**Hand-over after the visit: airborne radiation survey start-up**

They fly gamma detectors over old mine land and need a hand-launched fixed-wing drone. Their first pilot users are waiting, and they expect the shape to change after the first season. They plan 50 aircraft a year.

What they need:
- **Loads:** a bare detector of 0.8 kg and a shielded one of 2.9 kg. Both come in the same box, 85 mm long, 70 mm wide and 85 mm high. The user swaps them in the field.
- **Mass:** 3.7 kg ready to fly with battery and no detector, so that nobody throws more than 6.6 kg.
- **Flight:** survey speed of 60 km/h with either detector, turns banked to 60 degrees, and 140 km on a charge with the bare detector.
- **Sites:** forest tracks and rough meadows. One person throws it, with no launcher. It comes down within 100 m on grass, sinking at up to 1 m/s. Span up to 2.2 m.
- **Transport:** an estate car. No piece larger than 1.4 x 0.6 x 0.45 m, and one person readies it in ten minutes.
- **Link:** the pilot sees a forward picture and the aircraft's position out to 15 km.
- **Supply:** their chargers and field equipment are for 14.8 V lithium-ion packs.
- **Weather:** dry, -10 to 35 °C, including standing in the sun.
- **Repair:** a broken wing, tail half or lid is exchanged in the field, and spares are ordered singly.

**Money:** materials and bought parts under €1,500 per aircraft. They can spend €2,000 on tooling in all, and would rather spend none, as they would have to pay again after each change of shape.

Processes and suppliers are up to us.

The designer's answer:

x runs forward from the tail, y to the left and z up from the skid, in mm.

**1. The mass that everything must carry**

The goal is 3.7 + 2.9 = 6.6 kg. My shells come out heavier: about 1,700 cm³ of foamed PLA, 205 cm³ of ASA, 215 cm³ of PETG and the bought parts make an estimated 4.5 kg empty. I therefore size for 7.4 kg.
- A 60-degree turn is 2 g: 7.4 x 9.81 x 2 = 145 N of lift.
- Sinking at 1 m/s and stopping in 10 mm of turf gives 1²/(2 x 0.01) = 50 m/s², or 370 N on the belly.

**2. Shells without tools**

Moulded composite needs moulds for body, wings and tail. These don't fit into €2,000, and each change of shape would scrap some. I print the shells, which costs no tooling and makes a single spare as easily as a batch.
- The skin is 0.6 thick, in pre-foamed PLA. Plain PLA would bring the empty aircraft to an estimated 5.2 kg.
- PETG is for nacelle caps, cooling ducts and skid, which see heat or wear, and for trays, covers, antenna mounts and root ribs.
- Lids and tips are ASA, which stands more heat than PLA and adds 205 x (1.07 - 0.87) = 41 g. All prints are white, to stay cooler in the sun.
- The available printers are 220 high, so the body has six sections, the longest 219, and each wing four between root rib and tip.

**3. Two propellers, so that it can land on its belly**

One propeller with the same disc area would be 305 x √2 = 431 across. On the nose axis at z 98 it would reach 118 below the skid. Two of 305, at y ±259 and z 168, stay 15 above the skid line with the wings level, and 38 from the body's sides. When the aircraft tips forward from the skid onto its sole, or rolls onto a wing tip, a low blade can touch, so the controllers stop the propellers before touchdown.
- Throttle is capped at 28 A a side, for an estimated 18 N each. Together that is half the weight at 7.4 kg.
- A 700 rpm/V motor gives 60/(2π x 700) = 0.0136 N m/A, so 0.38 N m at the cap. Its peak is 0.48 and its lasting torque 0.3, so full throttle is for launch and climb only.
- The shaft clip takes the 18 N of thrust, and four M3 screws hold each cap.

**4. Enough wing for level flight**

The area is (260 + 215)/2 x 1940 = 0.46 m². With a lift coefficient of 1.3, 7.4 kg stalls at √(2 x 72.6/(1.225 x 0.46 x 1.3)) = 14 m/s, or 51 km/h. A span of 1.6 m with these chords would stall at 56, too close to 60. Flaps from y 260 to 572 go down 45° for short landings.

**5. Carbon bends, plastic gives the shape**

Two 12 x 10 tubes, 1000 long, cross the body. A 10 x 8 tube carries on from y 377 to 877 in each wing. With even lift at 2 g:

| Place | Moment | Section modulus | Stress |
|---|---|---|---|
| Webs in the body, y 62 | 68 N x 454 = 31 N m | 2 x 88 mm³ | 176 MPa |
| End of main spars | 35 N x 235 = 8.3 N m | 58 mm³ | 143 MPa |

Pultruded carbon bears several times that. A single root tube would see twice the stress and leave the wing's twist to the small tongue at its root. The tubes are not glued: in the cold the prints shrink and carbon does not, so the blind bores are 1.5 deeper than the tubes.

**6. A pack for 140 km**

At 5.3 kg, with a glide ratio of 12, drag is 4.3 N, or 1.2 Wh/km. At 55% drive efficiency and with 10 W of electronics that becomes 2.35 Wh/km. A 4S8P pack of 18650 cells holds 14.8 x 28 = 414 Wh; 90% of it gives 158 km. A 4S6P pack would give about 127 km.

**7. Two loads, one balance point**

The detector sits at x 712, close to the balance mark at x 726. The heavy one moves the balance aft by 2.9 x 14/7.4 = 5.5. The pack's tray locks in four places 20 apart, and each step moves the balance 1.5 x 20/7.4 = 4. Both trays are loaded on the bench, set down through the canopy opening, slid aft under rails and locked by one M4 thumb screw each. The detector goes in first, so the pack must come out to swap it.

**8. A belly to land on, sides to throw by**

From x 849 to 1041, under the front of the pack and ahead of it, the sole is 1.8 thick; behind that, to x 654, the belly is 1.2. Five keels back both, with replaceable glass-filament tape outside. A PETG skid protects the body further aft. Where the hand grips, under the wing, each side has a second wall on webs 10 apart.

**9. One servo for each surface**

Seven like 12 g servos need only one spare type. Required torque assumes a hinge coefficient of 0.5, at 60 km/h for the flaps and 80 for the rest. Available torque is stall at 4.8 V through the linkage.

| Surface | Needs, N m | Has, N m |
|---|---|---|
| Flap | 0.09 | 0.27 |
| Aileron | 0.14 | 0.21 |
| Elevator | 0.07 | 0.16 |
| Rudder | 0.06 | 0.16 |

Each surface turns on a 4 mm carbon rod in its own printed bore, so there are no hinges to buy.

**10. Wires that part with the wing**

Each root has a three-pole power plug and a keyed 2 x 6 signal plug, which mate as the wing slides on. The speed controllers lie in ducts behind flush inlets on the body's sides. An FR4 board carries shunt, fuses and three regulators, which are not drawn. Service loops let each servo cover come 60 clear.

**Making**
- Body, wings and tail: PLA, printed upright on a joint face. Lids and tips: ASA, printed the same way, but on a brim in a closed printer, as it warps more, and scaled up for its shrinkage. Upright blind bores for carbon end in cones and web windows in gables, so they need no support.
- Centre body: one outside support, under the hump's rear wall.
- Skid: printed on its side, with the layers along the landing.
- Trays: printed flat, with supports in the strap grooves.
- Pushrods: bent spring wire, one pattern for all seven.
- Bought: carbon, motors, propellers, servos, radios, sensors, pack, plugs, magnets and screws.

**Assembly and service**
1. Glue the middle body sections on filament dowels. Slide in the two floor rods and close them in with the equipped nose, then add the tail sections.
2. Fit boards, tail servos and ducts.
3. Glue each wing round its outer spar. Add flap, hinge guide and aileron, then the tip that traps the rods.
4. Fit wing servos on their covers and motors on their caps.
5. Slide on tail and wings, with one M3 screw for each wing, tailplane half and fin.
6. Load the trays, close the lids and fit the propellers last.

**Check against the brief**
- Empty mass 3.7 kg: missed, estimated at 4.5 kg. 0.8 kg must come off: wing and tail panels of hot-wire-cut foam have to be worked out first, then a lighter body, at the cost of more handwork. That is over half of all the foamed PLA, 1,700 cm³ x 0.87 g/cm³ = 1.48 kg, so sample panels must be weighed before the new wing is drawn.
- Payload 2.9 kg: missed within 6.6 kg, which leaves 2.1 kg. With 2.9 kg the thrower holds 7.4 kg.
- Detector box: met. There is room for 97 x 76 x 95 inside the stops and straps, and the box is 85 x 70 x 85.
- Swap in the field: met, by hand, but the pack comes out first.
- 60 km/h: to be tested; the margin over the stall is 9 km/h at 7.4 kg.
- 60-degree turns: missed at 60 km/h. At 2 g the stall rises to 51 x √2 = 72 km/h with the heavy detector and to 61 with the bare one, so the pilot must speed up first or bank less. The wing must grow: even 6.6 kg takes 0.46 x (72/60)² x 6.6/7.4 = 0.59 m², before any margin, and that adds drag. The spars hold at 2 g, with 176 MPa, but must be worked out again for the larger wing. The thin skin is estimated to buckle only above 3.3 g, to be tested.
- 140 km: to be tested, 158 calculated with the present wing. It must be worked out again with the larger one.
- One-person throw: missed at 7.4 kg. 14 m/s is a champion's speed for a 7.26 kg shot, and thrust adds only 36/7.4 = 5 m/s each second. With both cures above, the stall is 60/√2 = 42 km/h, or 12 m/s. That is still an athlete's speed for 6.6 kg, so the speed of the throw is to be tested with a dummy of that mass before the wing's area is fixed. If it stays below the stall, the wing must grow further, or the buyer must be asked for a launcher or a lighter detector.
- Landing within 100 m at 1 m/s: to be tested. The belly's stress is estimated at 8 to 15 MPa.
- Span: met, 1.94 m of 2.2.
- Transport: met. With the main spars drawn out, the largest piece is the body with its tail, 1.24 x 0.53 x 0.38 m, within 1.4 x 0.6 x 0.45.
- Ten minutes: to be tested.
- Picture and position at 15 km: equipment fitted, range to be tested.
- 14.8 V: met, by four 3.7 V cells in series.
- -10 °C: to be tested. The spars have 3.3 of end play against about 2 of shrinkage. A cold pack gives less, so the range must be worked out for it too. 35 °C in the sun: to be tested for the white PLA and PETG. Lids and tips of black PLA would reach some 75 °C and soften near 60. ASA softens near 100, so even black ones would have 100 - 75 = 25 in hand, and they are white. PETG softens near 80 and is white too, as the nacelle caps also take the motors' heat.
- Field exchange: met for wings, tail halves and lids, but a spare wing must be kept ready with its own motor, servos and radio. The glued body is one spare.
- Tooling: met, €0 of €2,000, as there are no moulds.
- 50 a year: not shown. The printing hours for one aircraft must be worked out against the printers available.
- Cost of materials and bought parts: not costed. Printing, bought carbon and one servo type serve it, but all parts must be priced against the €1,500 before release.

Weak spots that stay open: about 20 N from a hand on bare skin can break it, so it is held only at the grip until the skin has closer webs. The grip ends 90 behind the propellers, so the throw needs training. The buyer must be asked whether only trained people will throw it; if not, grip or propellers must move. The flight controller also holds the motors until a set time after it feels the throw; that costs height, and the time is to be tested, first with the propellers off. There is no stop button; a transmitter switch disarms the motors and the battery plug isolates them, but it lies under the canopy, so a disconnect within reach from outside must be added.

**Open, and not yet in the model below**
- Holding up release: weight, wing area, the throw, the outside disconnect and the price of the parts. Nothing is thrown with its propellers on before the motor delay has passed its test, nor the heavy detector before weight and wing area are right.

design.py (build123d, millimetres) builds the pieces and their assembly, and ends with product, the parts list, where each made piece names the folder of its shop programs. Its other words: bodies: what moves as one, the first standing still; joins: how the copies of a body hold; joints: a tree, each at 0 in the pose drawn; loops: pins that close a linkage; cables: drawn only; order: each copy with the way it comes from, and how far; show: about six seconds of the product at work; stands: false if it is held, hung or bolted down; yearly: how many are made in a year; spec: the ratings, loads, sizes and flows of such a product; drives: what moves each axis; tools: tool points with their payload; balances: it walks, flies, swims or balances. Part 1 of 4:

FILE: design.py
"""Hand-launched twin-motor aeroplane of 1940 span: printed shells on carbon spars. x forward from the tail, y to the left wing, z up from the skid."""

from functools import cache
from math import atan2, copysign, cos, degrees, pi, radians, sin, sqrt, tan

from build123d import *


# Printed walls and fits
SKIN = 0.6
RIB = 0.9
PLATE = 1.2
RIM = 1.8  # sills, bulkheads, posts and webs that carry load
LIP = 1.8  # glue land round the ends of a wing section
PLAY = 0.3  # on diameter, round carbon that slides in
GLUE = 0.1
SEAM = 0.25  # round canopy, hatch and covers
ROOF = 1.2  # rise over run of every roof that prints without support

# Fuselage: x, half width, belly, widest line, top, fullness above and below the widest line
LENGTH = 1236
HULL = [
    (0, 7, 97, 108, 122, 2.2, 2.2),
    (40, 13, 88, 107, 129, 2.2, 2.4),
    (135, 25, 68, 104, 146, 2.3, 2.6),
    (230, 35, 52, 102, 160, 2.3, 2.8),
    (350, 47, 34, 100, 171, 2.4, 3.0),
    (480, 58, 19, 100, 184, 2.5, 3.2),
    (600, 65, 13, 100, 194, 2.8, 3.2),
    (705, 68, 13, 100, 198, 3.0, 3.2),
    (830, 68, 17, 100, 201, 2.7, 3.2),
    (925, 67, 22, 100, 202, 2.4, 3.2),
    (985, 64, 27, 100, 201, 2.3, 3.1),
    (1040, 59, 33, 100, 194, 2.2, 3.0),
    (1100, 50, 43, 100, 180, 2.1, 2.7),
    (1160, 39, 54, 99, 159, 2.0, 2.4),
    (1205, 27, 67, 98, 136, 2.0, 2.1),
    (1226, 18, 80, 98, 118, 2.0, 2.0),
    (LENGTH, 10, 88, 98, 108, 2.0, 2.0),
]
# The hump over the satellite receiver has a flat top with a sharp edge. Its plans: height, rear, widest at, front, half width
HUMP = [(181, 706, 756, 865, 42), (212, 728, 756, 804, 27)]
HUMP_RIM = 1.8  # the land round the cover that lies flush in its top
HUMP_WINDOW = (30, 744, 776)  # in the cover's ledge, for the receiver: width, rear, and where its gable starts
BLISTER = [(560, 6, 178, 186, 189, 2, 2), (600, 15, 178, 186, 199, 2.4, 2), (655, 19, 178, 186, 205, 2.6, 2), (682, 16, 178, 186, 203, 2.6, 2), (699, 6, 178, 186, 195, 2, 2)]
FINGER_GRIP = [(-14, 1.5, -0.3), (-7, 4.5, 3), (0, 5, 4), (7, 4.5, 3), (14, 1.5, -0.3)]  # on canopy and hatch: along, half width, height
CANOPY_GRIP_X, HATCH_GRIP_X = 906, 538
HULL_JOINTS = (LENGTH, 1041, 849, 654, 438, 219, 0)

# Canopy and hatch: side lines (x, z) and half plans (x, y)
CANOPY_REAR, CANOPY_SPLIT, CANOPY_FRONT, SILL_Z, SILL_R = 828, 996, 1160, 114, 40
CANOPY_LINE = [(790, 230), (920, SILL_Z), (1102, SILL_Z), (1234, 230)]
# The window in the sills, cut square to them: x, z, lean, half width
CANOPY_WINDOW = [(840, 185, 42, 0.3), (880, 150, 42, 36), (918, 117, 21, 54), (985, 114, 0, 52), (1040, 114, 0, 47), (1088, 114, 0, 38), (1113, 124, -41, 25), (1140, 147, -41, 0.3)]
LOADING_WINDOW = [(838, 187, 42, 30), (856, 171, 42, 46), (880, 150, 42, 53), *CANOPY_WINDOW[2:]]  # the body's is wider at the rear, for trays and hands
HATCH_SPLIT, HATCH_FRONT = 555, 694.5  # the blunt front edge leaves a groove for a fingernail
HATCH_PLAN = [(352, 0), (360, 12), (378, 23), (410, 32), (470, 38), (560, 41), (640, 38), (680, 29), (697, 15), (702, 0)]
HATCH_LINE = [(330, 187), (364, 158), (678, 181), (712, 211)]
HATCH_RIM = [(335, 0), (372, 25), (410, 34), (470, 40), (560, 43), (650, 40), (686, 31), (724, 0)]
HATCH_WINDOW = [(391, 0), (422, 26), (470, 31), (560, 34), (621, 31), (658, 0)]

# Wing: chord, camber, thickness, incidence
SPAN, WING_X, WING_Z, DIHEDRAL, NOSE_SWEEP = 1940, 795, 161, 0.5, 1
ROOT_FOIL = (260, 0.05, 0.12, 4)  # NACA 5412
TIP_FOIL = (215, 0.03, 0.10, 1)  # NACA 3410
EDGE = 1.0  # thickness of trailing edges
ROOT_Y = 100  # the fuselage's root faces
WING_JOINTS = (115, 259, 463, 667, 871)
RIB_Y, MOTOR_Y, TIP_Y = WING_JOINTS[0], WING_JOINTS[1], WING_JOINTS[-1]
# Fairings and tips: station, nose forward, tail forward, factor on the height, lift
WING_FAIRING = [(ROOT_Y, 0, 0, 1, 0), (84, 3, -2, 1.03, -0.5), (68, 10, -8, 1.14, -2), (52, 19, -18, 1.32, -4), (36, 24, -30, 1.5, -6), (20, 24, -36, 1.55, -8)]
# A wing tip thins to a cambered edge with a sharp, flared front corner. The last number droops its nose
WING_TIP = [(TIP_Y, 0, 0, 1, 0, 0), (896, -5, 5, 0.96, 1, 1), (921, -10, 12, 0.84, 2, 2.5), (946, -15, 19, 0.58, 2.5, 3.5), (960, -17, 24, 0.34, 2, 3.5), (SPAN / 2, -17, 28, 0.12, 1, 2.5)]

# Nacelle: x, half width, half height
MOTOR_Z, NACELLE_X, CAP_T = 168, 815, 8.1
NACELLE = [(715, 10, 9), (740, 21, 17), (765, 28, 22), (790, 31, 24), (NACELLE_X, 31, 23)]
NACELLE_ROOM = [(0.92, 0.27), (0.55, 0.7), (0.22, 0.9)]  # corners of its hollow, as shares of width and height

# Tail. A stabiliser is drawn with its root face at y = 0: nose x, chord, thickness
TAIL_Y, TAIL_Z, TAIL_SPAN = 33, 106, 204
TAIL_ROOT, TAIL_END = (188, 180, 0.10), (136, 128, 0.10)
TAIL_FAIRING = [(0, 0, 0, 1, 0), (-8, 12, 0, 1.06, 0), (-16, 26, 0, 1.2, 0), (-24, 40, 0, 1.4, 0), (-30, 50, 0, 1.5, 0)]
TAIL_TIP = [(TAIL_SPAN, 0, 0, 1, 0), (213, -3, 0, 0.94, 0), (222, -9, 1, 0.76, 0), (229, -18, 3, 0.52, 0), (234, -30, 5, 0.28, 0)]
FIN_Z, FIN_SPAN = 162, 171
FIN_ROOT, FIN_END = (210, 208, 0.09), (142, 140, 0.10)
FILLET_REACH = 0.4  # share of the chord over which a root fillet runs out
FIN_FILLET = [(0, 20, 0, 1, 0), (15, 9, 0, 1, 0), (32, 3.5, 0, 1, 0), (55, 1, 0, 1, 0), (85, 0.2, 0, 1, 0), (125, 0, 0, 1, 0), (FIN_SPAN, 0, 0, 1, 0)]
FIN_FAIRING = [FIN_FILLET[0], (-16, 40, 0, 1.06, 0), (-32, 60, 0, 1.16, 0), (-48, 80, 0, 1.3, 0)]
FIN_CAP = [(FIN_SPAN, 0, 0, 1, 0), (184, -9, 0, 0.95, 0), (197, -22, 0, 0.8, 0), (208, -38, 0, 0.55, 0), (216, -58, 0, 0.26, 0)]

SKID = [(480, 22), (480, 15), (503, 0), (578, 0), (600, 9), (600, 22)]  # x, z
SKID_W = 15
TAPE, TAPE_W, TAPE_T = (670, 1035), 75, 0.3  # renewable, against stones
PITOT_Y, PITOT_Z, PITOT_TIP = -47, 100, 1222
PITOT_POD = [(1075, 1), (1110, 6), (1140, 7), (1158, 6), (1168, 3.5)]  # x, radius
PITOT_D, PITOT_REAR = 4, 1094
PITOT_HUB, NIPPLE_D, NIPPLE_L, NIPPLE_PITCH, HOSE_D = (6, 10, 8), 2.4, 6, 5, 4  # total and static pressure, for 2 x 4 silicone hose

# Carbon, all of it inside
MAIN_SPARS = ((730, 169), (663, 166))  # x, z
MAIN_D, MAIN_L = 12, 1000
OUTER_SPAR, OUTER_D, OUTER_L, OUTER_Y = (745, 170.5), 10, 500, 377
TUBE_WALL, ROD_D = 1, 4
ROD_END = 0.4  # chamfer on the carbon, which is sanded to length in a dry fit
END_PLAY = 1.5  # beyond the outer ends of the carbon in wings and tailplane, as the prints shrink in the cold and it does not
FIN_END_PLAY = END_PLAY / 2  # the same over the fin's shorter rods
SPAR_TIE = 6  # height of the bar that passes the bending from outer to main spar
FLAP_ROD_L, AILERON_ROD_L, FLAP_ROD_Y, AILERON_ROD_Y = 350, 320, 228.5, 578.3
FLOOR_ROD_L, FLOOR_ROD_X, FLOOR_ROD_Y, FLOOR_ROD_Z = 500, 540.9, 24, 46.2  # cut to reach from the frame over the skid to the nose
TAIL_ROD_L, FIN_ROD_L, FIN_ROD_DEPTH = 500, 200, 20
PIN_D, PIN_L, PIN_HOLE, PIN_Z, PIN_INSET = 1.75, 12, 2, 92, 3  # filament dowels
SKIN_WEBS, STRINGER, WINDOW_PITCH, WINDOW_L = (636, 685, 708), 6, 58, 28  # windowed webs keep the wing's skin from buckling
WING_PIN_AT, SURFACE_PIN_AFT = ((SKIN_WEBS[0], 167), (SKIN_WEBS[2], 174)), 30  # x and z; behind the hinge

# Control surfaces
WING_HINGE_X, HINGE_SWEEP, TAIL_HINGE_X, FIN_HINGE_X = 601, 2, 55, 50
COVE_GAP, TAIL_GAP = 0.8, 0.6
FLAP, GUIDE, AILERON = (260, 410, 572), (573, 584.1), (585, 735, 870)  # y; flap and aileron in halves
THROW, FLAP_THROW = 35, 45
ARM_L, ARM_HOLE_PITCH, HORN_L, LINK_L = 15, 3, 20, 80  # outer holes of arm and horn; the horn's inner hole lies at the arm's length
LEVERS = {"flap": (ARM_L - ARM_HOLE_PITCH, HORN_L), "aileron": (ARM_L, HORN_L), "elevator": (ARM_L, ARM_L), "rudder": (ARM_L, ARM_L)}  # holes in use
FLAP_LEAN, FLAP_ARM_LEAN, ARM_SLOT = 15, 38, (27, 4)  # with the flap up, its horn and arm lean aft
HORN_T, HORN_FOOT, HORN_INSET, HARD_POINT = 1.6, (-17, -6), 3.6, 7.2
WIRE_D, WIRE_HOLE, WIRE_R, Z_STEP, Z_TAIL, WIRE_SPARE = 1.5, 1.6, 3, 4, 6, 5
STOPPER_D, STOPPER_PIN, STOPPER_SEAT, SET_SCREW_L = 6, 2, 0.9, 3  # the linkage stopper that pivots in each horn
TAIL_SPAR_AHEAD, TAIL_TONGUE_AHEAD = 50, 28  # of the hinge
NOTCH = [(-10.5, -1), (10.5, -1), (10.5, 12.5), (0, 25), (-10.5, 12.5)]  # for a tail servo's arm

# Micro servo, 23 x 11.5 x 24. Its origin is on the output axis, under the lugs
SERVO_L, SERVO_W, SERVO_BELOW, SERVO_ABOVE, SERVO_TOWER, SERVO_OFFSET = 23, 11.5, 17, 4, 7, 5.5
LUG_L, LUG_T, LUG_PITCH, SPLINE_D, ARM_PLANE, TAPPING_PILOT = 32, 1.5, 28, 4, 10.2, 1.7
LUGS = [(SERVO_OFFSET + way * LUG_PITCH / 2, 0) for way in (-1, 1)]

# Bays under the wing: straight length, and how far its middle lies outboard of the arm
BAY_W, BAY_LEDGE, BAY_SCREW = 44, 3, 17.5
FLAP_BAY, AILERON_BAY = (38, -13), (72, 6)
RADIO_Y, AERIAL_D, AERIAL_L = 21, 4, 50
AERIAL_AT = (MAIN_SPARS[1][0] + (SKIN + GLUE + AERIAL_D) / 2, 760, 171)  # on the rear web, far from carbon and within reach of the bay
SINK_W, SINK_H = 18, 7  # the video transmitter's heat sink stands through its cover into the airstream

# Root joints
ROOT_PLATE, STUB_PLATE = 1.8, 4.8
BALANCE_X, BALANCE_D = 726, 2.4  # a ridge under each root rib marks the centre of gravity for the fingers
TONGUE, TONGUE_T, TONGUE_PLAY, LOCK_Y, LOCK_SEAT = [(-16.6, 0), (16.6, 0), (4, 10.5), (-4, 10.5)], 5, 0.2, 5.5, 5.5
WING_TONGUE = (630, ROOT_Y, 160.5)
POWER_PLUG, SIGNAL_PLUG, PLUG_DEPTH = (22, 8.3), (16.6, 6.4), 11  # MR60 and a keyed 2 x 6 of 2.54 pitch
PLUG_SHOULDER, PLUG_LEAD_IN = 1.8, 0.6  # each housing bottoms in a pocket of its own depth
POWER_PLUG_AT, SIGNAL_PLUG_AT = (764, ROOT_Y, 165), (696, ROOT_Y, 160)

# Inside the fuselage
FRAMES, FRAME_W, JOINT_W = (330, 950), 2.4, 3.6
KEEL_FRAMES, KEEL_DEEPER = (545, 760), 4  # over the skid and at the launching grip
FLOOR_Z, SHELF_Z, SHELF_REAR, SPAR_SHELF_Z, HUMP_LEDGE = 50, 112, 472, 169, HUMP[1][0] - PLATE
SHELF_END_W, SHELF_WINDOW, SHELF_WINDOW_AT = 44, (26, 12), (627, 42)
LONGERON, KEELSON_W, SHOULDER_Z = 3, 18, 139  # longerons tie the frames of nose and middle body together
BEAM_W, BEAM_H = 7.4, 7.6  # under the floor: lengthwise round each floor rod, and across at each frame
SPAR_WEB_Y, SPAR_WEB_WINDOW = 62.4, (16, 22)  # a web on each side hangs the body from the main spars
KEELS, SOLE, DECK_FRONT = (-45, -FLOOR_ROD_Y, 0, FLOOR_ROD_Y, 45), 1.8, 1080  # the belly lands on its sole, under the pack
KEEL_T = 1.5  # the middle keel, under the payload
BEARER_WINDOW, BEARER_WINDOW_AT, BEARER_PITCH = (16, 22), (600, 30), 48  # in the two bearers that carry the beams on aft, over the skid
GRIP_Y, GRIP_WEBS = 60.6, range(60, 131, 10)  # the sides are double where the hand throws it
VENTS, VENT_L, VENT_W, VENT_Y = (1105, 280), 30, 8, 11  # cooling air
PEG_D = 6
CANOPY_MAGNETS, CANOPY_PEGS, HATCH_MAGNETS = ((936, 59.5), (1072, 47)), ((975, 58), (1015, 55)), (379, 669)
CELL_D, PACK_L, PACK_X, STRAP_W, STRAP_T, STRAP_PITCH = 18.5, 134, 853, 20, 1.2, 70  # 4 x 4 cells of size 18650, two deep
PACK_W = 4 * CELL_D
PAYLOAD_L, PAYLOAD_X, PAYLOAD_STRAP_PITCH = 96, 712, 50  # room for a load 95 high and 88 wide, 78 at its foot between the rails
TRAY_W, TRAY_T, TRAY_TAB, LOAD_PLAY = 88, 3.6, 10, 0.5  # pack and payload are strapped to their trays on the bench
STOP_L, STOP_W, STOP_H, STOP_Y = 6, 20, 12, 24  # two stops at each end of a tray
RAIL_T, RAIL_LAP, RAIL_FRONT, LOADING_X = 1.8, 3.5, 866, 950  # a tray is set down ahead of the rails and slid aft
TRIM = (0, 20, 40, 60)  # the pack's tray locks so far forward, to balance the aircraft
BOARD_X, BOARD_Z, BOARD_L, BOARD_W, BOARD_T, BOARD_R, BOARD_HOLE = 580, 117, 90, 52, 1.6, 3, 3.2
STACK_PITCH, STANDOFF_L = 30.5, 12  # the 30.5 flight controller pattern
CAMERA_X, CAMERA_Z, CAMERA_W, CAMERA_L, LENS_D, LENS_L, CAMERA_SEAT = 1212, 98, 19, 18, 14, 20, 12.5  # 19 x 19 micro camera
DIPOLE_X, DIPOLE_Z, DIPOLE_L, DIPOLE_D = 396, 122, 166, 1.8
MOUNT_Y, MOUNT_Z, MOUNT_T, MOUNT_SCREWS = 54, 104, 4.8, 32
MOUNT = [(22, -5), (22, 4), (11, 7), (5, 48)]  # half outline
FEED = (7, 8, 3)  # the dipole's feed block
GROMMET_X, GROMMET_Z, GROMMET_HOLE = 450, 106, 6
STUB_AT, STUB_LEAN, STUB_D, STUB_L, STUB_NECK, SMA_D = (578, 0, 191), 35, 17, 31, 11, 6.35

# Motor 3510, with its base at z = 0
MOTOR_HOLES = [(12.5, 0), (-12.5, 0), (0, 9.5), (0, -9.5)]  # the 19 x 25 pattern, M3
MOTOR_D, BELL_Z, BELL_TOP, PROP_SEAT, SHAFT_D, PROP_SHAFT_D, PROP_SHAFT_L = 41.8, 6, 25, 28, 4, 6, 20
BEARING_D, BEARING_W, BEARING_Z, BEARING_PRESS = 9, 4, (0, 16), 0.01  # 684 in an N7 seat
CLIP_GROOVE, CLIP_T, WASHER_T = 3.2, 0.6, 1.6  # DIN 6799 and ISO 7089
CAP_D, CAP_SCREWS, CAP_RIM, CAP_SEAT, WIRE_WAY, WIRE_WAY_D, FIREWALL = 44, (43, 22), 3, 3.6, (7, 6.5), 6, 9
PROP_D, PROP_PITCH, HUB_D, HUB_T = 305, 203, 20, 10  # 12 x 8 inch
BLADE = [(4, 11, 0.45), (20, 15, 0.28), (38, 24, 0.16), (60, 28, 0.12), (85, 25, 0.11), (110, 19, 0.1), (135, 13, 0.1), (PROP_D / 2, 6, 0.1)]  # radius, chord, thickness
PROP_POSE = (20, -50)

# Standard parts
INSERT_D, INSERT_L, M3_CLEAR, HEAD_ROOM = 4, 4, 3.4, 6.2
CAP_INSERT_L, TRAY_INSERT_D, TRAY_INSERT_L, M4_CLEAR = 6, 5, 8, 4.5
MAGNET_D, MAGNET_T = 6, 3
BED_TURN, BED_TRIM = 44, 0.4  # the longest chords lie across the printer's bed, the corners of their trailing edges broken

# Equipment: size and place
ESC, ESC_X, ESC_Z = (45, 24, 9), 788, 112  # each speed controller lies in a duct on the body's side, behind a flush inlet
DUCT_Y, DUCT_GAP, DUCT_WALLS, DUCT_RAMP = 65, 3, (-15, 53), (26, 50)  # its seat, the air over the fins, and lengths from the controller's middle
DUCT_H, DUCT_SCREWS, DUCT_BOSS, DUCT_SEAT = PLATE + ESC[2] + DUCT_GAP, [(14, 15.5), (14, -15.5)], 6, 2
INLET = [(22, -9), (30, -9), (50, 0), (30, 9), (22, 9)]
SEAT_POCKET = [(-20, -11), (37, -11), (51, 0), (37, 11), (-20, 11)]  # behind it the duct's seat is hollow
CONTROLLER_W, NAVIGATION, NAVIGATION_X, RADIO = 36, (25, 25, 8), 760, (24, 24, 6)
MODEM, MODEM_X, AIRSPEED, AIRSPEED_AT = (44, 30, 9), 502, (16, 20, 8), (1068, -18, FLOOR_Z)
BATTERY_PLUG, BATTERY_PLUG_L, PLUG_PAD = (21, 10.5), 20, (16, 20, 3)  # XT90 on slack leads, parked on the pack
BATTERY_PLUG_AT = (PACK_X + PACK_L / 2 - 2, 0, FLOOR_Z + TRAY_T + PACK_W + PLUG_PAD[2] + BATTERY_PLUG[1] / 2)
SUPPLY_PLUG, SUPPLY_PLUG_L, SUPPLY_PLUG_AT = (16, 8), 24, (570, 37, SHELF_Z + 4)  # an XT60 pair for each speed controller, under the hatch
ESC_BULLET_AT = (825, 53, 148)
BULLET_D, BULLET_L, BULLET_AT, PHASE_PITCH = 4.6, 20, (772, 255, 165), 6  # 3.5 bullet connectors behind each motor
SERVO_PLUG, SERVO_PITCH, HEADER_PIN, CONTACT_GAP, COUPLING = (8, 2.7, 14), 2.54, 0.64, 0.6, (10.5, 4, 24)  # three-pole servo connectors
COUPLINGS_AT = {"left flap": (699, 410, 172), "left aileron": (696, 738, 177.5)}  # over the servos, in the bays' openings
# On the power board: wire pads (plus, minus), the row of 2.54 servo headers, the socket to the flight controller
BOARD_PADS = {"battery": ((38, 11), (38, 21)), "left motor": ((34.5, -21), (41, -21)), "right motor": ((28, -21), (21.5, -21))}
BATTERY_WIRE_HOLE, MOTOR_WIRE_HOLE = 3.75, 3  # for 4 and 2.5 mm2
HEADERS = ("left flap", "left aileron", "left motor", "left elevator", "rudder", "right elevator", "right motor", "right aileron", "right flap")
HEADER_X, HEADER_PITCH, HEADER_HOLE, RIBBON_X = -39, 4.5, 1, -28
HEADER_Y = {name: ((len(HEADERS) - 1) / 2 - k) * HEADER_PITCH for k, name in enumerate(HEADERS)}


# ---------------------------------------------------------------- Outer shapes

def between(rows, x):
    """The row at x, on smooth curves through the rows that never overshoot them."""
    k = max(i for i in range(len(rows) - 1) if rows[i][0] <= x or i == 0)
    rate = lambda i, c: (rows[i + 1][c] - rows[i][c]) / (rows[i + 1][0] - rows[i][0])

    def slope(i, c):
        before, after = rate(max(i - 1, 0), c), rate(min(i, len(rows) - 2), c)
        return 2 * before * after / (before + after) if before * after > 0 else 0

    step = rows[k + 1][0] - rows[k][0]
    t = (x - rows[k][0]) / step
    return [(1 - t) ** 2 * ((1 + 2 * t) * rows[k][c] + t * step * slope(k, c)) + t * t * ((3 - 2 * t) * rows[k + 1][c] + (t - 1) * step * slope(k + 1, c)) for c in range(len(rows[0]))]


def hoop(row, inset=0.0):
    """A cross-section of the fuselage, as a left and a right half."""
    x, half, belly, widest, top, full_above, full_below = row
    points = []
    for k in range(13):
        out, up = sin(k * pi / 12) * (k < 12), -cos(k * pi / 12)
        full, high = (full_above, top - widest) if up > 0 else (full_below, widest - belly)
        reach = (out**full + abs(up) ** full) ** (-1 / full)
        points.append(Vector(x, (half - inset) * reach * out, widest + (high - inset) * reach * up))
    way = Vector(0, (half - inset) * pi / 12, 0)
    halves = ((points, [way, -way]), ([Vector(p.X, -p.Y, p.Z) for p in points[::-1]], [-way, way]))
    return Wire([Edge.make_spline(side, ways, parameters=list(range(13)), scale=False) for side, ways in halves])


@cache
def whole_hull(inset):
    stations = [*range(0, 1101, 50), 1135, 1163, 1186, 1204, 1218, 1229, LENGTH]
    return Solid.make_loft([hoop(between(HULL, x), inset) for x in stations])


def hull(rear, front, inset=0.0):
    """A length of the plain body, or of the room in it."""
    return whole_hull(inset) & block(rear, front)


def bulge(rows, inset=0.0):
    first, last = rows[0][0] + inset, rows[-1][0] - inset
    return Solid.make_loft([hoop(between(rows, first + (last - first) * k / 12), inset) for k in range(13)])


def hump_plan(row, inset=0.0):
    """An egg-shaped plan of the hump: blunt behind, long in front."""
    z, rear, widest, front, half = row
    turns = [k * pi / 8 for k in range(16)]
    points = [Vector(widest + cos(t) * (front - widest - inset if cos(t) > 0 else widest - rear - inset), (half - inset) * sin(t), z) for t in turns]
    return Wire([Edge.make_spline(points, periodic=True, parameters=list(range(len(points) + 1)))])


def hump(inset=0.0):
    """The hump, or the room in it: a ruled wall from its foot in the body to its flat top. The front is a long ramp."""
    return Solid.make_loft([hump_plan(row, inset).translate((0, 0, -inset)) for row in HUMP], ruled=True)


FOIL_STEPS = 16
CHORDWISE = [(1 - cos(0.93 * pi * k / FOIL_STEPS)) / (1 - cos(0.93 * pi)) for k in range(-FOIL_STEPS, FOIL_STEPS + 1)]


def aerofoil(nose, chord, camber, thickness, incidence):
    """Points of a NACA four-digit section with its camber at 40%: from the trailing edge over the top and back along the underside."""
    points = []
    for k, s in enumerate(CHORDWISE):
        half = 5 * thickness * chord * (0.2969 * sqrt(s) - 0.126 * s - 0.3516 * s**2 + 0.2843 * s**3 - 0.1036 * s**4) + EDGE / 2 * s
        middle = camber * chord * (1 - ((s - 0.4) / (0.4 if s < 0.4 else 0.6)) ** 2)
        points.append(Vector(nose) + Vector(-s * chord, 0, middle + copysign(half, FOIL_STEPS - k) - s * chord * tan(radians(incidence))))
    return tuple(points)


def stabiliser(root, end, span):
    return tuple(aerofoil((x, y, 0), chord, 0, thickness, 0) for (x, chord, thickness), y in ((root, 0), (end, span)))


TIP_X, TIP_Z = WING_X - (TIP_Y - ROOT_Y) * tan(radians(NOSE_SWEEP)), WING_Z + (TIP_Y - ROOT_Y) * tan(radians(DIHEDRAL))
WING = (aerofoil((WING_X, ROOT_Y, WING_Z), *ROOT_FOIL), aerofoil((TIP_X, TIP_Y, TIP_Z), *TIP_FOIL))
TAIL, FIN = stabiliser(TAIL_ROOT, TAIL_END, TAIL_SPAN), stabiliser(FIN_ROOT, FIN_END, FIN_SPAN)
AT_TAIL, AT_FIN = Pos(0, TAIL_Y, TAIL_Z), Pos(0, 0, FIN_Z) * Rot(90, 0, 0)


def section(panel, y):
    root, tip = panel
    return [a + (b - a) * ((y - root[0].Y) / (tip[0].Y - root[0].Y)) for a, b in zip(root, tip)]


def inside(points, inset):
    """The section within a wall. It ends short of the trailing edge."""
    if not inset:
        return points
    moved = []
    for k in range(1, len(points) - 1):
        along = (points[k + 1] - points[k - 1]).normalized()
        room = 0.35 * abs(points[k].Z - points[-1 - k].Z)
        moved.append(points[k] + Vector(along.Z * inset, 0, -copysign(min(abs(along.X) * inset, room), along.X)))
    return moved


def outline(points):
    return Wire([Edge.make_spline(list(points), parameters=list(range(len(points)))), Edge.make_line(points[-1], points[0])])


def pointed(points, skip=3):
    """The same with a gabled nose, which closes by itself when printed nose up."""
    nose = len(points) // 2
    top, bottom = points[: nose - skip + 1], points[nose + skip :]
    corners = [top[-1], *[points[nose] + Vector(-2.5, 0, way * 0.4) for way in (1, -1)], bottom[0]]
    curves = [Edge.make_spline(side, parameters=list(range(len(side)))) for side in (top, bottom)]
    return Wire([curves[0], *map(Edge.make_line, corners, corners[1:]), curves[1], Edge.make_line(bottom[-1], top[0])])


def reshaped(points, y, nose, tail, factor, lift, droop=0.0, reach=1.0):
    """A section of a fairing or tip: the nose (over that share of the chord) and the tail moved, the height scaled about the camber line, the nose drooped."""
    moved = []
    for k, (p, s) in enumerate(zip(points, CHORDWISE)):
        base = (p.Z + points[-1 - k].Z) / 2 + copysign(EDGE / 2 * s, FOIL_STEPS - k)
        share = 1 - s if reach == 1 else max(1 - s / reach, 0) ** 2
        moved.append(Vector(p.X + nose * share + tail * s, y, base + (p.Z - base) * factor + lift - droop * (1 - s)))
    return moved


def flowing(panel, rows):
    base = section(panel, rows[0][0])
    return Solid.make_loft([outline(reshaped(base, *row, reach=FILLET_REACH)) for row in rows])


def straight(panel, stations):
    """A ruled length of a panel through stations (y, inset)."""
    return Solid.make_loft([outline(inside(section(panel, y), inset)) for y, inset in stations], ruled=True)


def fin_skin():
    return Solid.make_loft([outline(reshaped(section(FIN, row[0]), *row, reach=FILLET_REACH)) for row in FIN_FILLET])


def heights(panel, x, y):
    """Underside and top of a panel at a place."""
    curve, found = Edge.make_spline(section(panel, y), parameters=list(range(len(CHORDWISE)))), []
    for tail in (1.0, 0.0):
        nose = 0.5
        for _ in range(24):
            point = curve @ ((nose + tail) / 2)
            nose, tail = ((nose + tail) / 2, tail) if point.X > x else (nose, (nose + tail) / 2)
        found.append(point.Z)
    return found


def across(x, y=0, z=0):
    """A plane square to the fuselage, with y and z as its axes."""
    return Plane((x, y, z), x_dir=(0, 1, 0), z_dir=(1, 0, 0))


@cache
def nacelle():
    with BuildPart() as pod:
        for x, wide, high in NACELLE:
            with BuildSketch(across(x, MOTOR_Y, MOTOR_Z)):
                Ellipse(wide, high)
        loft()
        chamfer(pod.edges().sort_by(Axis.X)[-1], SKIN)
    return pod.part


def pitot_pod():
    with BuildPart() as pod:
        with BuildSketch(Plane((0, PITOT_Y, PITOT_Z))):
            with BuildLine():
                Spline(*PITOT_POD)
                Polyline(PITOT_POD[-1], (PITOT_POD[-1][0], 0), (PITOT_POD[0][0], 0), PITOT_POD[0])
            make_face()
        revolve(axis=Axis((0, PITOT_Y, PITOT_Z), (1, 0, 0)))
    return pod.part


def above(line, grow=0.0, radius=0):
    """All that lies above a side line, across the fuselage."""
    with BuildPart() as room:
        with BuildSketch(Plane.XZ) as side:
            Polygon(*line, align=None)
            if radius:
                fillet(side.vertices().sort_by(Axis.Y)[:2], radius)
            if grow:
                offset(amount=grow, kind=Kind.INTERSECTION)
        extrude(amount=90, both=True)
    return room.part


def within(half_plan, floor, grow=0.0, curved=False):
    """All that lies within a symmetric plan, from a height upward."""
    with BuildPart() as room:
        with BuildSketch(Plane.XY.offset(floor)):
            ring = [(x, -y) for x, y in half_plan] + half_plan[-2:0:-1]
            if curved:
                ways = [(Vector(ring[(k + 1) % len(ring)]) - Vector(p)).normalized() + (Vector(p) - Vector(ring[k - 1])).normalized() for k, p in enumerate(ring)]
                with BuildLine():
                    Spline(*[Vector(p) + Vector(way.Y, -way.X).normalized() * grow for p, way in zip(ring, ways)], periodic=True)
                make_face()
            else:
                Polygon(*ring, align=None)
        extrude(amount=240 - floor, dir=(0, 0, 1))
    return room.part


def block(x0, x1, y0=-120, y1=120, z0=-10, z1=250):
    return Solid.make_box(x1 - x0, y1 - y0, z1 - z0, Plane((x0, y0, z0)))


def pair(shape):
    return [shape, shape.mirror(Plane.XZ)]


def rod(d, start, end, end_d=None):
    start, way = Vector(start), Vector(end) - Vector(start)
    plane = Plane(start, z_dir=way)
    return Solid.make_cylinder(d / 2, way.length, plane) if end_d is None else Solid.make_cone(d / 2, end_d / 2, way.length, plane)


def prism(plane, points, start, end):
    with BuildPart() as solid:
        with BuildSketch(plane.offset(start)):
            Polygon(*points, align=None)
        extrude(amount=end - start, dir=plane.z_dir)
    return solid.part


def roofed(d, start, end):
    """A round with a cone on its end: a blind bore, or the sleeve round one, that prints without support."""
    way = Vector(end) - Vector(start)
    with BuildPart() as solid:
        with BuildSketch(Plane.XZ):
            Polygon((0, 0), (d / 2, 0), (d / 2, way.length), (0.2, way.length + d / 2 * ROOF), (0, way.length + d / 2 * ROOF), align=None)
        revolve(axis=Axis.Z)
    return Plane(start, z_dir=way) * solid.part


def teardrop(plane, d, start, end, ways=(1,)):
    """A lying round, pointed along the plane's x."""
    lean = atan2(1, ROOF)
    flank = [(d / 2 * sin(lean), d / 2 * cos(lean)), (d / 2 / sin(lean) - SKIN / 2 * ROOF, SKIN / 2)]
    with BuildPart() as solid:
        with BuildSketch(plane.offset(start)):
            Circle(d / 2)
            for way in ways:
                Polygon((0, 0), *[(way * u, -way * v) for u, v in flank], *[(way * u, way * v) for u, v in flank[::-1]], align=None)
        extrude(amount=end - start, dir=plane.z_dir)
    return solid.part


def lozenge(wide, long, grow=0.0):
    """A slot along y with gabled ends."""
    half, side = wide / 2 + grow, long / 2 + grow * (sqrt(1 + ROOF**2) - ROOF)
    return [(half, -side), (half, side), (0, side + half * ROOF), (-half, side), (-half, -side), (0, -side - half * ROOF)]


# ---------------------------------------------------------------- Hinges, linkages and places

def frame(origin, x_dir=(1, 0, 0), z_dir=(0, 0, 1)):
    return Plane(origin, x_dir=x_dir, z_dir=z_dir).location


def opposite(place):
    """The place on the right for a piece that is symmetric about its own XZ plane."""
    plane = Plane(place)
    return frame(*[(v.X, -v.Y, v.Z) for v in (plane.origin, plane.x_dir, plane.z_dir)])


def both(*places):
    return [*places, *map(opposite, places)]


OUTBOARD, FLIP = Rot(-90, 0, 0), Rot(180, 0, 0)


class Hinge:
    """A hinge line midway between the skins of a panel, with the radius and slope of the round nose on it."""

    def __init__(self, panel, *ends):
        self.panel, self.ends = panel, []
        for x, y in ends:
            low, high = heights(panel, x, y)
            slope = atan2(sum(heights(panel, x + 5, y)) - sum(heights(panel, x - 5, y)), 20)
            self.ends.append((Vector(x, y, round((low + high) / 2, 2)), (high - low) / 2 * cos(slope), round(slope, 4)))
        self.axis = (self.ends[1][0] - self.ends[0][0]).normalized()

    def nose(self, y):
        share = (y - self.ends[0][0].Y) / (self.ends[1][0].Y - self.ends[0][0].Y)
        centre, radius, slope = (a + (b - a) * share for a, b in zip(*self.ends))
        return centre, radius, Vector(cos(slope), 0, sin(slope)), Vector(-sin(slope), 0, cos(slope))

    def at(self, y):
        return self.nose(y)[0]

    def cove(self, y0, y1, grow=0.0):
        """The room that the surface swings in."""
        wires = []
        for y in (y0, y1):
            centre, radius, ahead, up = self.nose(y)
            reach = radius + COVE_GAP + grow
            high = radius - SKIN - 2 * grow
            lip = sqrt(reach**2 - high**2)
            top, under = (centre + ahead * lip + up * way * high for way in (1, -1))
            corners = [top, top + (0, 0, 20), top + (-95, 0, 20), under + (-95, 0, -25), under + (0, 0, -25), under]
            wires.append(Wire([*map(Edge.make_line, corners, corners[1:]), Edge.make_three_point_arc(corners[-1], centre + ahead * reach, corners[0])]))
        return Solid.make_loft(wires, ruled=True)

    def surface(self, y0, y1, inset=0.0):
        """The moving surface, or the room in it."""
        wires = []
        for y in (y0, y1):
            centre, radius, ahead, up = self.nose(y)
            edge = section(self.panel, y)
            top, under = [centre + up * (radius - inset)], [centre - up * (radius - inset)]
            for share in (0.3, 0.6, 0.88):
                x = centre.X + (edge[0].X - centre.X) * share
                low, high = heights(self.panel, x, y)
                top.append(Vector(x, y, high - inset))
                under.append(Vector(x, y, low + inset))
            if not inset:
                top.append(edge[0])
                under.append(edge[-1])
            round_nose = Edge.make_three_point_arc(under[0], centre + ahead * (radius - inset), top[0])
            wires.append(Wire([Edge.make_spline(top), Edge.make_line(top[-1], under[-1]), Edge.make_spline(under[::-1]), round_nose]))
        return Solid.make_loft(wires, ruled=True)


WING_HINGE = Hinge(WING, (WING_HINGE_X, MOTOR_Y), (WING_HINGE_X + (TIP_Y - MOTOR_Y) * tan(radians(HINGE_SWEEP)), TIP_Y))
TAIL_HINGE = Hinge(TAIL, (TAIL_HINGE_X, 0), (TAIL_HINGE_X, TAIL_SPAN))
FIN_HINGE = Hinge(FIN, (FIN_HINGE_X, 0), (FIN_HINGE_X, FIN_SPAN))


def linkage(hinge, levers, drop=0.0, lean=0, arm_lean=0):
    """Places of a servo and its links. hinge: a frame on the hinge line (its y) in the plane of arm and horn; drop: of the servo below it."""
    shaft = Vector(sqrt(LINK_L**2 - drop**2), 0, -drop)
    horn = Vector(0, 0, -ARM_L).rotate(Axis.Y, lean)
    eye, pin = horn + Vector(0, 0, ARM_L - levers[1]), shaft + Vector(0, 0, -levers[0]).rotate(Axis.Y, arm_lean)
    servo = hinge * Pos(shaft) * Pos(0, -ARM_PLANE) * OUTBOARD
    stopper = hinge * Pos(eye) * Rot(0, degrees(atan2(eye.Z - pin.Z, pin.X - eye.X)), 0) * OUTBOARD
    return {"hinge": hinge, "horn": hinge * Pos(horn), "servo": servo, "arm": servo * Rot(0, 0, 90 + arm_lean), "pin": hinge * Pos(pin), "rod": stopper, "wire": stopper * Pos((pin - eye).length - LINK_L, 0)}


def wing_linkage(y, bay, levers, *leans):
    """The same for a servo that lies on a cover flush with the wing's underside."""
    centre, axis = WING_HINGE.at(y), WING_HINGE.axis
    rear, front = (Vector(x, y, heights(WING, x, y)[0]) for x in (centre.X + LINK_L + SERVO_OFFSET + way * BAY_W / 3 for way in (-1, 1)))
    up = (front - rear).cross(axis).normalized()
    places = linkage(frame(centre, axis.cross(up), up), levers, (centre - rear).dot(up) - PLATE - SERVO_W / 2, *leans)
    places["bay"] = places["servo"] * OUTBOARD.inverse() * Pos(SERVO_OFFSET, ARM_PLANE + bay[1], -SERVO_W / 2 - PLATE)
    return places


FLAP_LINK = wing_linkage(FLAP[1] + HORN_INSET, FLAP_BAY, LEVERS["flap"], FLAP_LEAN, FLAP_ARM_LEAN)
AILERON_LINK = wing_linkage(AILERON[1] + HORN_INSET, AILERON_BAY, LEVERS["aileron"])
ELEVATOR_LINK = linkage(AT_TAIL * Pos(TAIL_HINGE_X, ARM_PLANE), LEVERS["elevator"])
RUDDER_LINK = linkage(AT_FIN * Pos(FIN_HINGE_X, ARM_PLANE), LEVERS["rudder"])
LEFT_LINKS = {"flap": FLAP_LINK, "aileron": AILERON_LINK, "elevator": ELEVATOR_LINK}
LINKS = {
    **{f"left {name}": link for name, link in LEFT_LINKS.items()},
    **{f"right {name}": {key: opposite(place) for key, place in link.items()} for name, link in LEFT_LINKS.items()},
    "rudder": RUDDER_LINK,
}
TAIL_SERVOS = [LINKS[name]["servo"] for name in ("left elevator", "right elevator", "rudder")]
BAYS = ((FLAP_LINK["bay"], FLAP_BAY), (AILERON_LINK["bay"], AILERON_BAY))


def bay_screws(bay):
    return [(0, way * (bay[0] / 2 + BAY_SCREW)) for way in (-1, 1)]


def half_width(x):
    return between(HULL, x)[1]


def on_hatch_floor(x):
    (x0, z0), (x1, z1) = HATCH_LINE[1:3]
    return Pos(x, 0, z0 + (z1 - z0) * (x - x0) / (x1 - x0)) * Rot(0, -degrees(atan2(z1 - z0, x1 - x0)), 0)


def surface_pin(y):
    """The dowel that clocks the halves of a flap or aileron on their hinge rod."""
    x = WING_HINGE.at(y).X - SURFACE_PIN_AFT
    return frame((x, y, sum(heights(WING, x, y)) / 2), WING_HINGE.axis.cross(Vector(0, 0, 1)), WING_HINGE.axis)


def tray_screw(length):
    return length / 2 + LOAD_PLAY + TRAY_TAB


def on_sill(spots):
    return [Pos(x, way * y, SILL_Z) for x, y in spots for way in (1, -1)]


AT_WING_TONGUE, AT_TAIL_TONGUE, AT_FIN_TONGUE = Pos(WING_TONGUE), AT_TAIL * Pos(TAIL_HINGE_X + TAIL_TONGUE_AHEAD, 0), AT_FIN * Pos(FIN_HINGE_X + TAIL_TONGUE_AHEAD, 0)
AT_LOCK = Pos(0, LOCK_Y) * FLIP
LOCKS = [*both(AT_WING_TONGUE * AT_LOCK), *both(AT_TAIL_TONGUE * AT_LOCK), AT_FIN_TONGUE * AT_LOCK]
PINS = [Location(across(x, way * (half_width(x) - PIN_INSET), PIN_Z)) for x in HULL_JOINTS[1:-1] for way in (1, -1)]
WING_PINS = {y: [Pos(x, y, z) * OUTBOARD for x, z in WING_PIN_AT] for y in WING_JOINTS[:-1]}
FLAP_PIN, AILERON_PIN = surface_pin(FLAP[1]), surface_pin(AILERON[1])
SILL_MAGNETS, FLOOR_MAGNETS = on_sill(CANOPY_MAGNETS), [on_hatch_floor(x) for x in HATCH_MAGNETS]
MAGNETS = [place * Pos(0, 0, SEAM / 2) for place in SILL_MAGNETS + FLOOR_MAGNETS]
POWER_PLUGS, SIGNAL_PLUGS = both(Pos(POWER_PLUG_AT) * OUTBOARD), both(Pos(SIGNAL_PLUG_AT) * OUTBOARD)
AT_BOARD = Pos(BOARD_X, 0, BOARD_Z)
STACK = [(u * STACK_PITCH / 2, v * STACK_PITCH / 2) for u in (1, -1) for v in (1, -1)]
STRAPS = [PACK_X + way * STRAP_PITCH / 2 for way in (-1, 1)]
PAYLOAD_STRAPS = [PAYLOAD_X + way * PAYLOAD_STRAP_PITCH / 2 for way in (-1, 1)]
TRAY_HOLES = [Pos(x, 0, FLOOR_Z) for x in (PAYLOAD_X + tray_screw(PAYLOAD_L), *[PACK_X + tray_screw(PACK_L) + step for step in TRIM])]
DUCTS = both(Pos(ESC_X, DUCT_Y - DUCT_H, ESC_Z) * OUTBOARD)
DUCT_HOLES = [duct * Pos(x, y, DUCT_H + DUCT_SEAT) for duct in DUCTS for x, y in DUCT_SCREWS]
MOUNTS = [frame((DIPOLE_X, way * MOUNT_Y, MOUNT_Z), (-way, 0, 0), (0, way, 0)) for way in (1, -1)]
GROMMETS = both(Pos(GROMMET_X, half_width(GROMMET_X) - SKIN / 2, GROMMET_Z) * Rot(0, 0, degrees(atan2(half_width(GROMMET_X + 5) - half_width(GROMMET_X - 5), 10))) * OUTBOARD)
CAMERA_SCREWS = both(Pos(CAMERA_X, CAMERA_SEAT, CAMERA_Z) * OUTBOARD)
AT_STUB = Pos(STUB_AT) * Rot(0, -STUB_LEAN, 0)
CAPS = [Location(across(NACELLE_X, way * MOTOR_Y, MOTOR_Z)) for way in (1, -1)]
MOTORS = [cap * Pos(0, 0, CAP_T) for cap in CAPS]
CAP_HOLES = [cap * Pos(u * CAP_SCREWS[0] / 2, v * CAP_SCREWS[1] / 2) for cap in CAPS for u in (-1, 1) for v in (-1, 1)]
MOUNT_HOLES = [mount * Pos(way * MOUNT_SCREWS / 2, 0) for mount in MOUNTS for way in (-1, 1)]
TAIL_RODS = [Pos(TAIL_HINGE_X + ahead, 0, TAIL_Z) * OUTBOARD for ahead in (0, TAIL_SPAR_AHEAD)]
FIN_RODS = [Pos(FIN_HINGE_X + ahead, 0, FIN_Z) for ahead in (0, TAIL_SPAR_AHEAD)]


def bores(places, d, start, end):
    return [place * rod(d, (0, 0, start), (0, 0, end)) for place in places]


def magnet_pockets(places):
    return bores(places, MAGNET_D + 2 * GLUE, -MAGNET_T - GLUE, MAGNET_T + GLUE)


def pin_holes(places):
    return bores(places, PIN_HOLE, -PIN_L / 2 - 0.6, PIN_L / 2 + 0.6)


def plug_windows():
    """The pocket for each root plug and its socket, and the way for their wires between its shoulders."""
    found = []
    for places, (wide, high) in ((POWER_PLUGS, POWER_PLUG), (SIGNAL_PLUGS, SIGNAL_PLUG)):
        with BuildPart() as window:
            with BuildSketch(Plane.XZ):
                Rectangle(wide + 2 * GLUE, 2 * (PLUG_DEPTH + GLUE))
                Rectangle(wide - 2 * PLUG_SHOULDER, 2 * (PLUG_DEPTH + 2 * PLATE))
            extrude(amount=high / 2 + GLUE, both=True)
        found += [place * window.part for place in places]
    return found


def plug_pockets(way):
    """Walls round the left root's plugs (way 1) or sockets (way -1). The sockets' print nose up: they stand on a ramp, and are open in front."""
    found, deep = [], PLUG_DEPTH + GLUE + PLATE
    for spot, size in ((POWER_PLUG_AT, POWER_PLUG), (SIGNAL_PLUG_AT, SIGNAL_PLUG)):
        x, z = (side / 2 + GLUE + PLATE for side in size)
        ramp, front = (0, x) if way > 0 else (deep * ROOF, size[0] / 2)
        found.append(prism(Plane(spot), [(-x - ramp, 0), (front, 0), (front, way * deep), (-x, way * deep)], -z, z))
    return found


# ---------------------------------------------------------------- Fuselage

def ring_frame(x, wide):
    """A frame on the skin, with sloped flanks. A keel frame deepens toward the belly."""
    deeper = KEEL_DEEPER if x in KEEL_FRAMES else 0
    flank, hoops = 1.5 * (wide + deeper) + 1.2, []
    for step, inset, rise in ((-flank, -0.5, 0), (-0.6, wide, deeper), (0.6, wide, deeper), (flank, -0.5, 0)):
        station, half, belly, *rest = between(HULL, x + step)
        hoops.append(hoop((station, half, belly + rise, *rest), inset))
    return block(x - flank + 0.2, x + flank - 0.2) - Solid.make_loft(hoops, ruled=True)


def stub_room(panel, rows, face):
    base = section(panel, rows[0][0])
    room = Solid.make_loft([pointed(inside(reshaped(base, *row, reach=FILLET_REACH), SKIN + 0.05)) for row in rows])
    return room & block(-50, 900, rows[-1][0] + 1, face, -50, 250)


def boss(place, high=4.2):
    return place * rod(9.2 + 2 * high * ROOF, (0, 0, 0), (0, 0, high), 9.2)


def canopy_window(rows):
    with BuildPart() as window:
        for x, z, lean, half in rows:
            with BuildSketch(Plane(Pos(x, 0, z) * Rot(0, 90 + lean, 0))):
                Rectangle(14, 2 * half)
        loft(ruled=True)
    return window.part


def canopy_rim():
    with BuildPart() as rim:
        add(above(CANOPY_LINE, RIM, SILL_R))
        add([boss(place * FLIP) for place in SILL_MAGNETS])
        add(canopy_window(LOADING_WINDOW), mode=Mode.SUBTRACT)
    return rim.part


def hatch_rim():
    with BuildPart() as rim:
        add(above(HATCH_LINE, PLATE))
        add(within(HATCH_RIM, 140), mode=Mode.INTERSECT)
        add([boss(place * FLIP) for place in FLOOR_MAGNETS])
        add(within(HATCH_WINDOW, 140), mode=Mode.SUBTRACT)
    return rim.part


def longeron(rear, front, y0, y1, z0, z1, deep=LONGERON):
    """A rib along the skin: what a slab holds of the body's outer layer."""
    return block(rear, front, y0, y1, z0, z1) - whole_hull(deep)


def longerons():
    """Along the sides and the keel of nose and avionics bay, the nose's crown, and the shoulders under the wing."""
    nose, front, middle, rear = HULL_JOINTS[1:5]
    half = LONGERON / 2
    found = [longeron(x0 - 1, x1 + 1, -ROOT_Y, ROOT_Y, PIN_Z - half, PIN_Z + half) & block(x0, x1) for x0, x1 in ((nose, CAMERA_X), (rear, middle))]
    found += [longeron(nose, CAMERA_X + CAMERA_L, -half, half, 0, 250), longeron(rear, middle, -KEELSON_W / 2, KEELSON_W / 2, 0, FLOOR_Z, FRAME_W)]
    return found + pair(block(middle, front, GRIP_Y, ROOT_Y, SHOULDER_Z - half, SHOULDER_Z + half))

def floor():
    """The floor on five keels, with a beam round each floor rod and one across at each frame. The trays slide under its rails, and their screws' inserts sit in the middle keel."""
    front, joint, middle = HULL_JOINTS[1:4]
    side, top, lip = TRAY_W / 2 + PLAY, TRAY_T + PLAY, TRAY_W / 2 - RAIL_LAP
    rail = [(side, 0), (side + RAIL_T, 0), (side + RAIL_T, top + RAIL_T), (lip, top + RAIL_T), (lip, top), (side, top)]
    deep, under, rear = TRAY_INSERT_L + 3, FLOOR_Z - BEAM_H, FLOOR_ROD_X - ROD_D
    with BuildPart() as deck:
        add(block(middle, DECK_FRONT, z0=FLOOR_Z - PLATE, z1=FLOOR_Z))
        add([block(middle, front, y - SKIN / 2, y + SKIN / 2, 0, FLOOR_Z) for y in KEELS])
        add(block(middle, joint, -KEEL_T / 2, KEEL_T / 2, 0, FLOOR_Z))
        add(pair(block(rear, front, FLOOR_ROD_Y - BEAM_W / 2, FLOOR_ROD_Y + BEAM_W / 2, under, FLOOR_Z)))
        add(pair(block(rear, middle, FLOOR_ROD_Y - RIM / 2, FLOOR_ROD_Y + RIM / 2, 0, FLOOR_Z)))
        with BuildSketch(Plane.XZ), Locations(BEARER_WINDOW_AT), GridLocations(BEARER_PITCH, 0, 2, 1):
            Polygon(*lozenge(*BEARER_WINDOW), rotation=90, align=None)
        extrude(amount=ROOT_Y, both=True, mode=Mode.SUBTRACT)
        for x in (joint, KEEL_FRAMES[1]):
            add(prism(Plane.XZ, [(x - RIM - JOINT_W * ROOF, FLOOR_Z - PLATE / 2), (x - RIM, FLOOR_Z - PLATE / 2 - JOINT_W), (x + RIM, FLOOR_Z - PLATE / 2 - JOINT_W), (x + RIM, FLOOR_Z - PLATE / 2)], -ROOT_Y, ROOT_Y))
        add(block(middle, middle + RIM, z0=under, z1=FLOOR_Z))
        add(block(front, front + PLATE, z1=FLOOR_Z))
        add(pair(prism(across(0, 0, FLOOR_Z), rail, middle, RAIL_FRONT)))
        add(block(middle, PAYLOAD_X - PAYLOAD_L / 2 - LOAD_PLAY - STOP_L - GLUE, -side, side, FLOOR_Z, FLOOR_Z + top + RAIL_T))
        for holes in (TRAY_HOLES[:1], TRAY_HOLES[1:]):
            x0, x1 = holes[0].position.X - TRAY_INSERT_D, holes[-1].position.X + 2 * TRAY_INSERT_D
            add(prism(Plane.XZ, [(x0 - deep * ROOF, FLOOR_Z), (x0, FLOOR_Z - deep), (x1, FLOOR_Z - deep), (x1, FLOOR_Z)], -TRAY_INSERT_D, TRAY_INSERT_D))
    return deck.part


def launching_grip():
    """The left side's inner wall, on webs that back the skin under the thrower's fingers."""
    rear, front = HULL_JOINTS[3], KEEL_FRAMES[1]
    with BuildPart() as wall:
        add(block(rear, front, GRIP_Y, GRIP_Y + SKIN, GRIP_WEBS[0], SHOULDER_Z))
        add([block(rear, front, GRIP_Y, half_width(front) + 1, z, z + SKIN) for z in GRIP_WEBS])
        add(block(rear, rear + RIM, GRIP_Y, half_width(front) + 1, GRIP_WEBS[0], SHOULDER_Z))
    return wall.part


def doublers():
    """Thicker skin in the belly under the wing, and in the sole."""
    front, joint, rear = HULL_JOINTS[1:4]
    return [longeron(rear, joint, KEELS[0], KEELS[-1], 0, FLOOR_Z - SKIN, PLATE), longeron(joint, front, KEELS[0], KEELS[-1], 0, FLOOR_Z - SKIN, SOLE)]


def carry_through():
    """Sleeves for the main spars, on a shelf from root to root. A web on each shoulder carries them, with a window for the wing's leads."""
    joint, front = HULL_JOINTS[3], MAIN_SPARS[0][0]
    window = Plane((SIGNAL_PLUG_AT[0], 0, SIGNAL_PLUG_AT[2] - LONGERON), x_dir=(0, 0, 1), z_dir=(0, 1, 0))
    with BuildPart() as box:
        add(pair(prism(Plane.XZ, [(joint, SHOULDER_Z), (front + MAIN_D, SHOULDER_Z), (front + MAIN_D / 2, SPAR_SHELF_Z), (joint, SPAR_SHELF_Z)], SPAR_WEB_Y, SPAR_WEB_Y + RIM)))
        add(prism(window, lozenge(*SPAR_WEB_WINDOW), -ROOT_Y, ROOT_Y), mode=Mode.SUBTRACT)
        add(block(joint, front, z0=SPAR_SHELF_Z - SKIN / 2, z1=SPAR_SHELF_Z + SKIN / 2))
        add([teardrop(Plane(Pos(x, 0, z) * OUTBOARD), MAIN_D + PLAY + 2 * PLATE, -110, 110, (1, -1)) for x, z in MAIN_SPARS])
        split(bisect_by=across(joint))
    return box.part


def root_bulkheads():
    """They close the wing's stubs on both sides of the joint behind the spars, and a gusset braces each wing's tongue."""
    joint, z = HULL_JOINTS[3], WING_TONGUE[2]
    gusset = prism(Plane.XY, [(joint, GRIP_Y), (joint, ROOT_Y), (WING_TONGUE[0] - 2 * TONGUE[1][0], ROOT_Y)], z - RIM / 2, z + RIM / 2)
    return [longeron(joint - RIM, joint + RIM, -120, 120, SHOULDER_Z, 250, JOINT_W - SKIN), *pair(gusset)]


def avionics_shelf():
    """It narrows toward the modem, behind the frame over the skid."""
    half_plan = [(SHELF_REAR, SHELF_END_W / 2), (KEEL_FRAMES[0] - FRAME_W, half_width(KEEL_FRAMES[0]) - FRAME_W), (KEEL_FRAMES[0], ROOT_Y), (HULL_JOINTS[3], ROOT_Y)]
    with BuildPart() as shelf:
        with BuildSketch(Plane.XY.offset(SHELF_Z)):
            Polygon(*[(x, -y) for x, y in half_plan], *half_plan[::-1], align=None)
            with Locations((SHELF_WINDOW_AT[0], 0)), GridLocations(0, SHELF_WINDOW_AT[1], 1, 3):
                Polygon(*lozenge(*SHELF_WINDOW), rotation=90, align=None, mode=Mode.SUBTRACT)
        extrude(amount=PLATE, dir=(0, 0, -1))
    return shelf.part


def fittings():
    """Seats for ducts and root sockets, and bosses for board, dowels, camera and antenna mounts."""
    seat = DUCT_SCREWS[0][1] + DUCT_BOSS / 2 + 1
    found = pair(block(KEEL_FRAMES[1], HULL_JOINTS[2], DUCT_Y, ROOT_Y, ESC_Z - seat, ESC_Z + seat) - prism(Plane(DUCTS[0]), SEAT_POCKET, 0, ROOT_Y))
    found += [side for pocket in plug_pockets(-1) for side in pair(pocket)]
    found += [Pos(BOARD_X + u, v) * rod(21, (0, 0, SHELF_Z - 0.5), (0, 0, BOARD_Z), 7.5) for u, v in STACK]
    for x in HULL_JOINTS[1:-1]:
        side = half_width(x)
        found += pair(prism(Plane.XY, [(x - 8, side - 6), (x + 8, side - 6), (x + 21, side + 4), (x - 21, side + 4)], PIN_Z - 3, PIN_Z + 3))
    cheek = (CAMERA_W + PLAY) / 2
    found += pair(prism(Plane.XY, [(CAMERA_X - 6, cheek), (CAMERA_X + 6, cheek), (CAMERA_X + 6, cheek + 35), (CAMERA_X - 6 - 35 * ROOF, cheek + 35)], CAMERA_Z - 4, CAMERA_Z + 4))
    return found + pair(antenna_pad((2, 66, 14), (-6, 42, 8)))


def antenna_pad(*sections):
    with BuildPart() as pad:
        for out, long, high in sections:
            with BuildSketch(Plane(MOUNTS[0]).offset(out)):
                Rectangle(long, high)
        loft()
    return pad.part


@cache
def side_rooms():
    """The rooms in the hump and in the stubs of wing, tailplane and fin."""
    return [hump(PLATE) & block(0, LENGTH, z1=HUMP_LEDGE - RIM), *pair(stub_room(WING, WING_FAIRING, ROOT_Y - ROOT_PLATE)), *pair(AT_TAIL * stub_room(TAIL, TAIL_FAIRING, -STUB_PLATE)), AT_FIN * stub_room(FIN, FIN_FAIRING, -STUB_PLATE)]


@cache
def furniture():
    """All that stands in the fuselage's room. The nose closes in a cone round the camera, and the fin's rods stand in two sockets."""
    throat, foot = LENGTH - 3, FIN_Z - FIN_ROD_DEPTH - 2
    nose = block(throat - 59, LENGTH + 1) - rod(LENS_D + 120 / ROOF, (throat - 60, 0, CAMERA_Z), (throat, 0, CAMERA_Z), LENS_D)
    sockets = [prism(Plane.XZ, [(x - 4, foot), (x + 4, foot), (x + 4 + 20 * ROOF, foot + 20), (x - 4, foot + 20)], -12, 12) for x in (FIN_HINGE_X, FIN_HINGE_X + TAIL_SPAR_AHEAD)]
    return [nose, *sockets, canopy_rim(), hatch_rim(), floor(), carry_through(), avionics_shelf(), *root_bulkheads(), *longerons(), *doublers(), *pair(launching_grip()), *fittings()]


@cache
def outgrowths():
    """Hump, pitot pod, antenna pads, and the faired stubs of wing, tailplane and fin with their tongues."""
    tongue = prism(Plane.XY, TONGUE, -TONGUE_T / 2, TONGUE_T / 2)
    stubs = [*pair(flowing(WING, WING_FAIRING)), *pair(AT_TAIL * flowing(TAIL, TAIL_FAIRING)), AT_FIN * flowing(FIN, FIN_FAIRING)]
    return [hump(), pitot_pod(), *pair(antenna_pad((-8, 68, 28), (0, 46, 12))), *stubs, *pair(AT_WING_TONGUE * tongue), *pair(AT_TAIL_TONGUE * tongue), AT_FIN_TONGUE * tongue]


@cache
def lid_seats():
    return [above(CANOPY_LINE, 0, SILL_R) & block(CANOPY_REAR, LENGTH), above(HATCH_LINE) & within(HATCH_PLAN, 140, curved=True)]


def receiver_seat():
    """The rebate in the hump's top, and the gabled window in its ledge."""
    wide, rear, gable = HUMP_WINDOW
    with BuildPart() as seat:
        extrude(Face(hump_plan(HUMP[1], HUMP_RIM)), amount=PLATE, both=True)
        with BuildSketch(Plane.XY.offset(HUMP_LEDGE)):
            Polygon((rear, -wide / 2), (gable, -wide / 2), (gable + wide / 2 * ROOF, 0), (gable, wide / 2), (rear, wide / 2), align=None)
        extrude(amount=-RIM - GLUE)
    return seat.part


def servo_window():
    with BuildPart() as window:
        with BuildSketch(Plane.XY.offset(1)):
            with Locations((SERVO_OFFSET, 0)):
                Rectangle(SERVO_L + PLAY, SERVO_W + PLAY)
            with Locations(*LUGS):
                Circle(TAPPING_PILOT / 2)
        extrude(amount=-11)
    return window.part
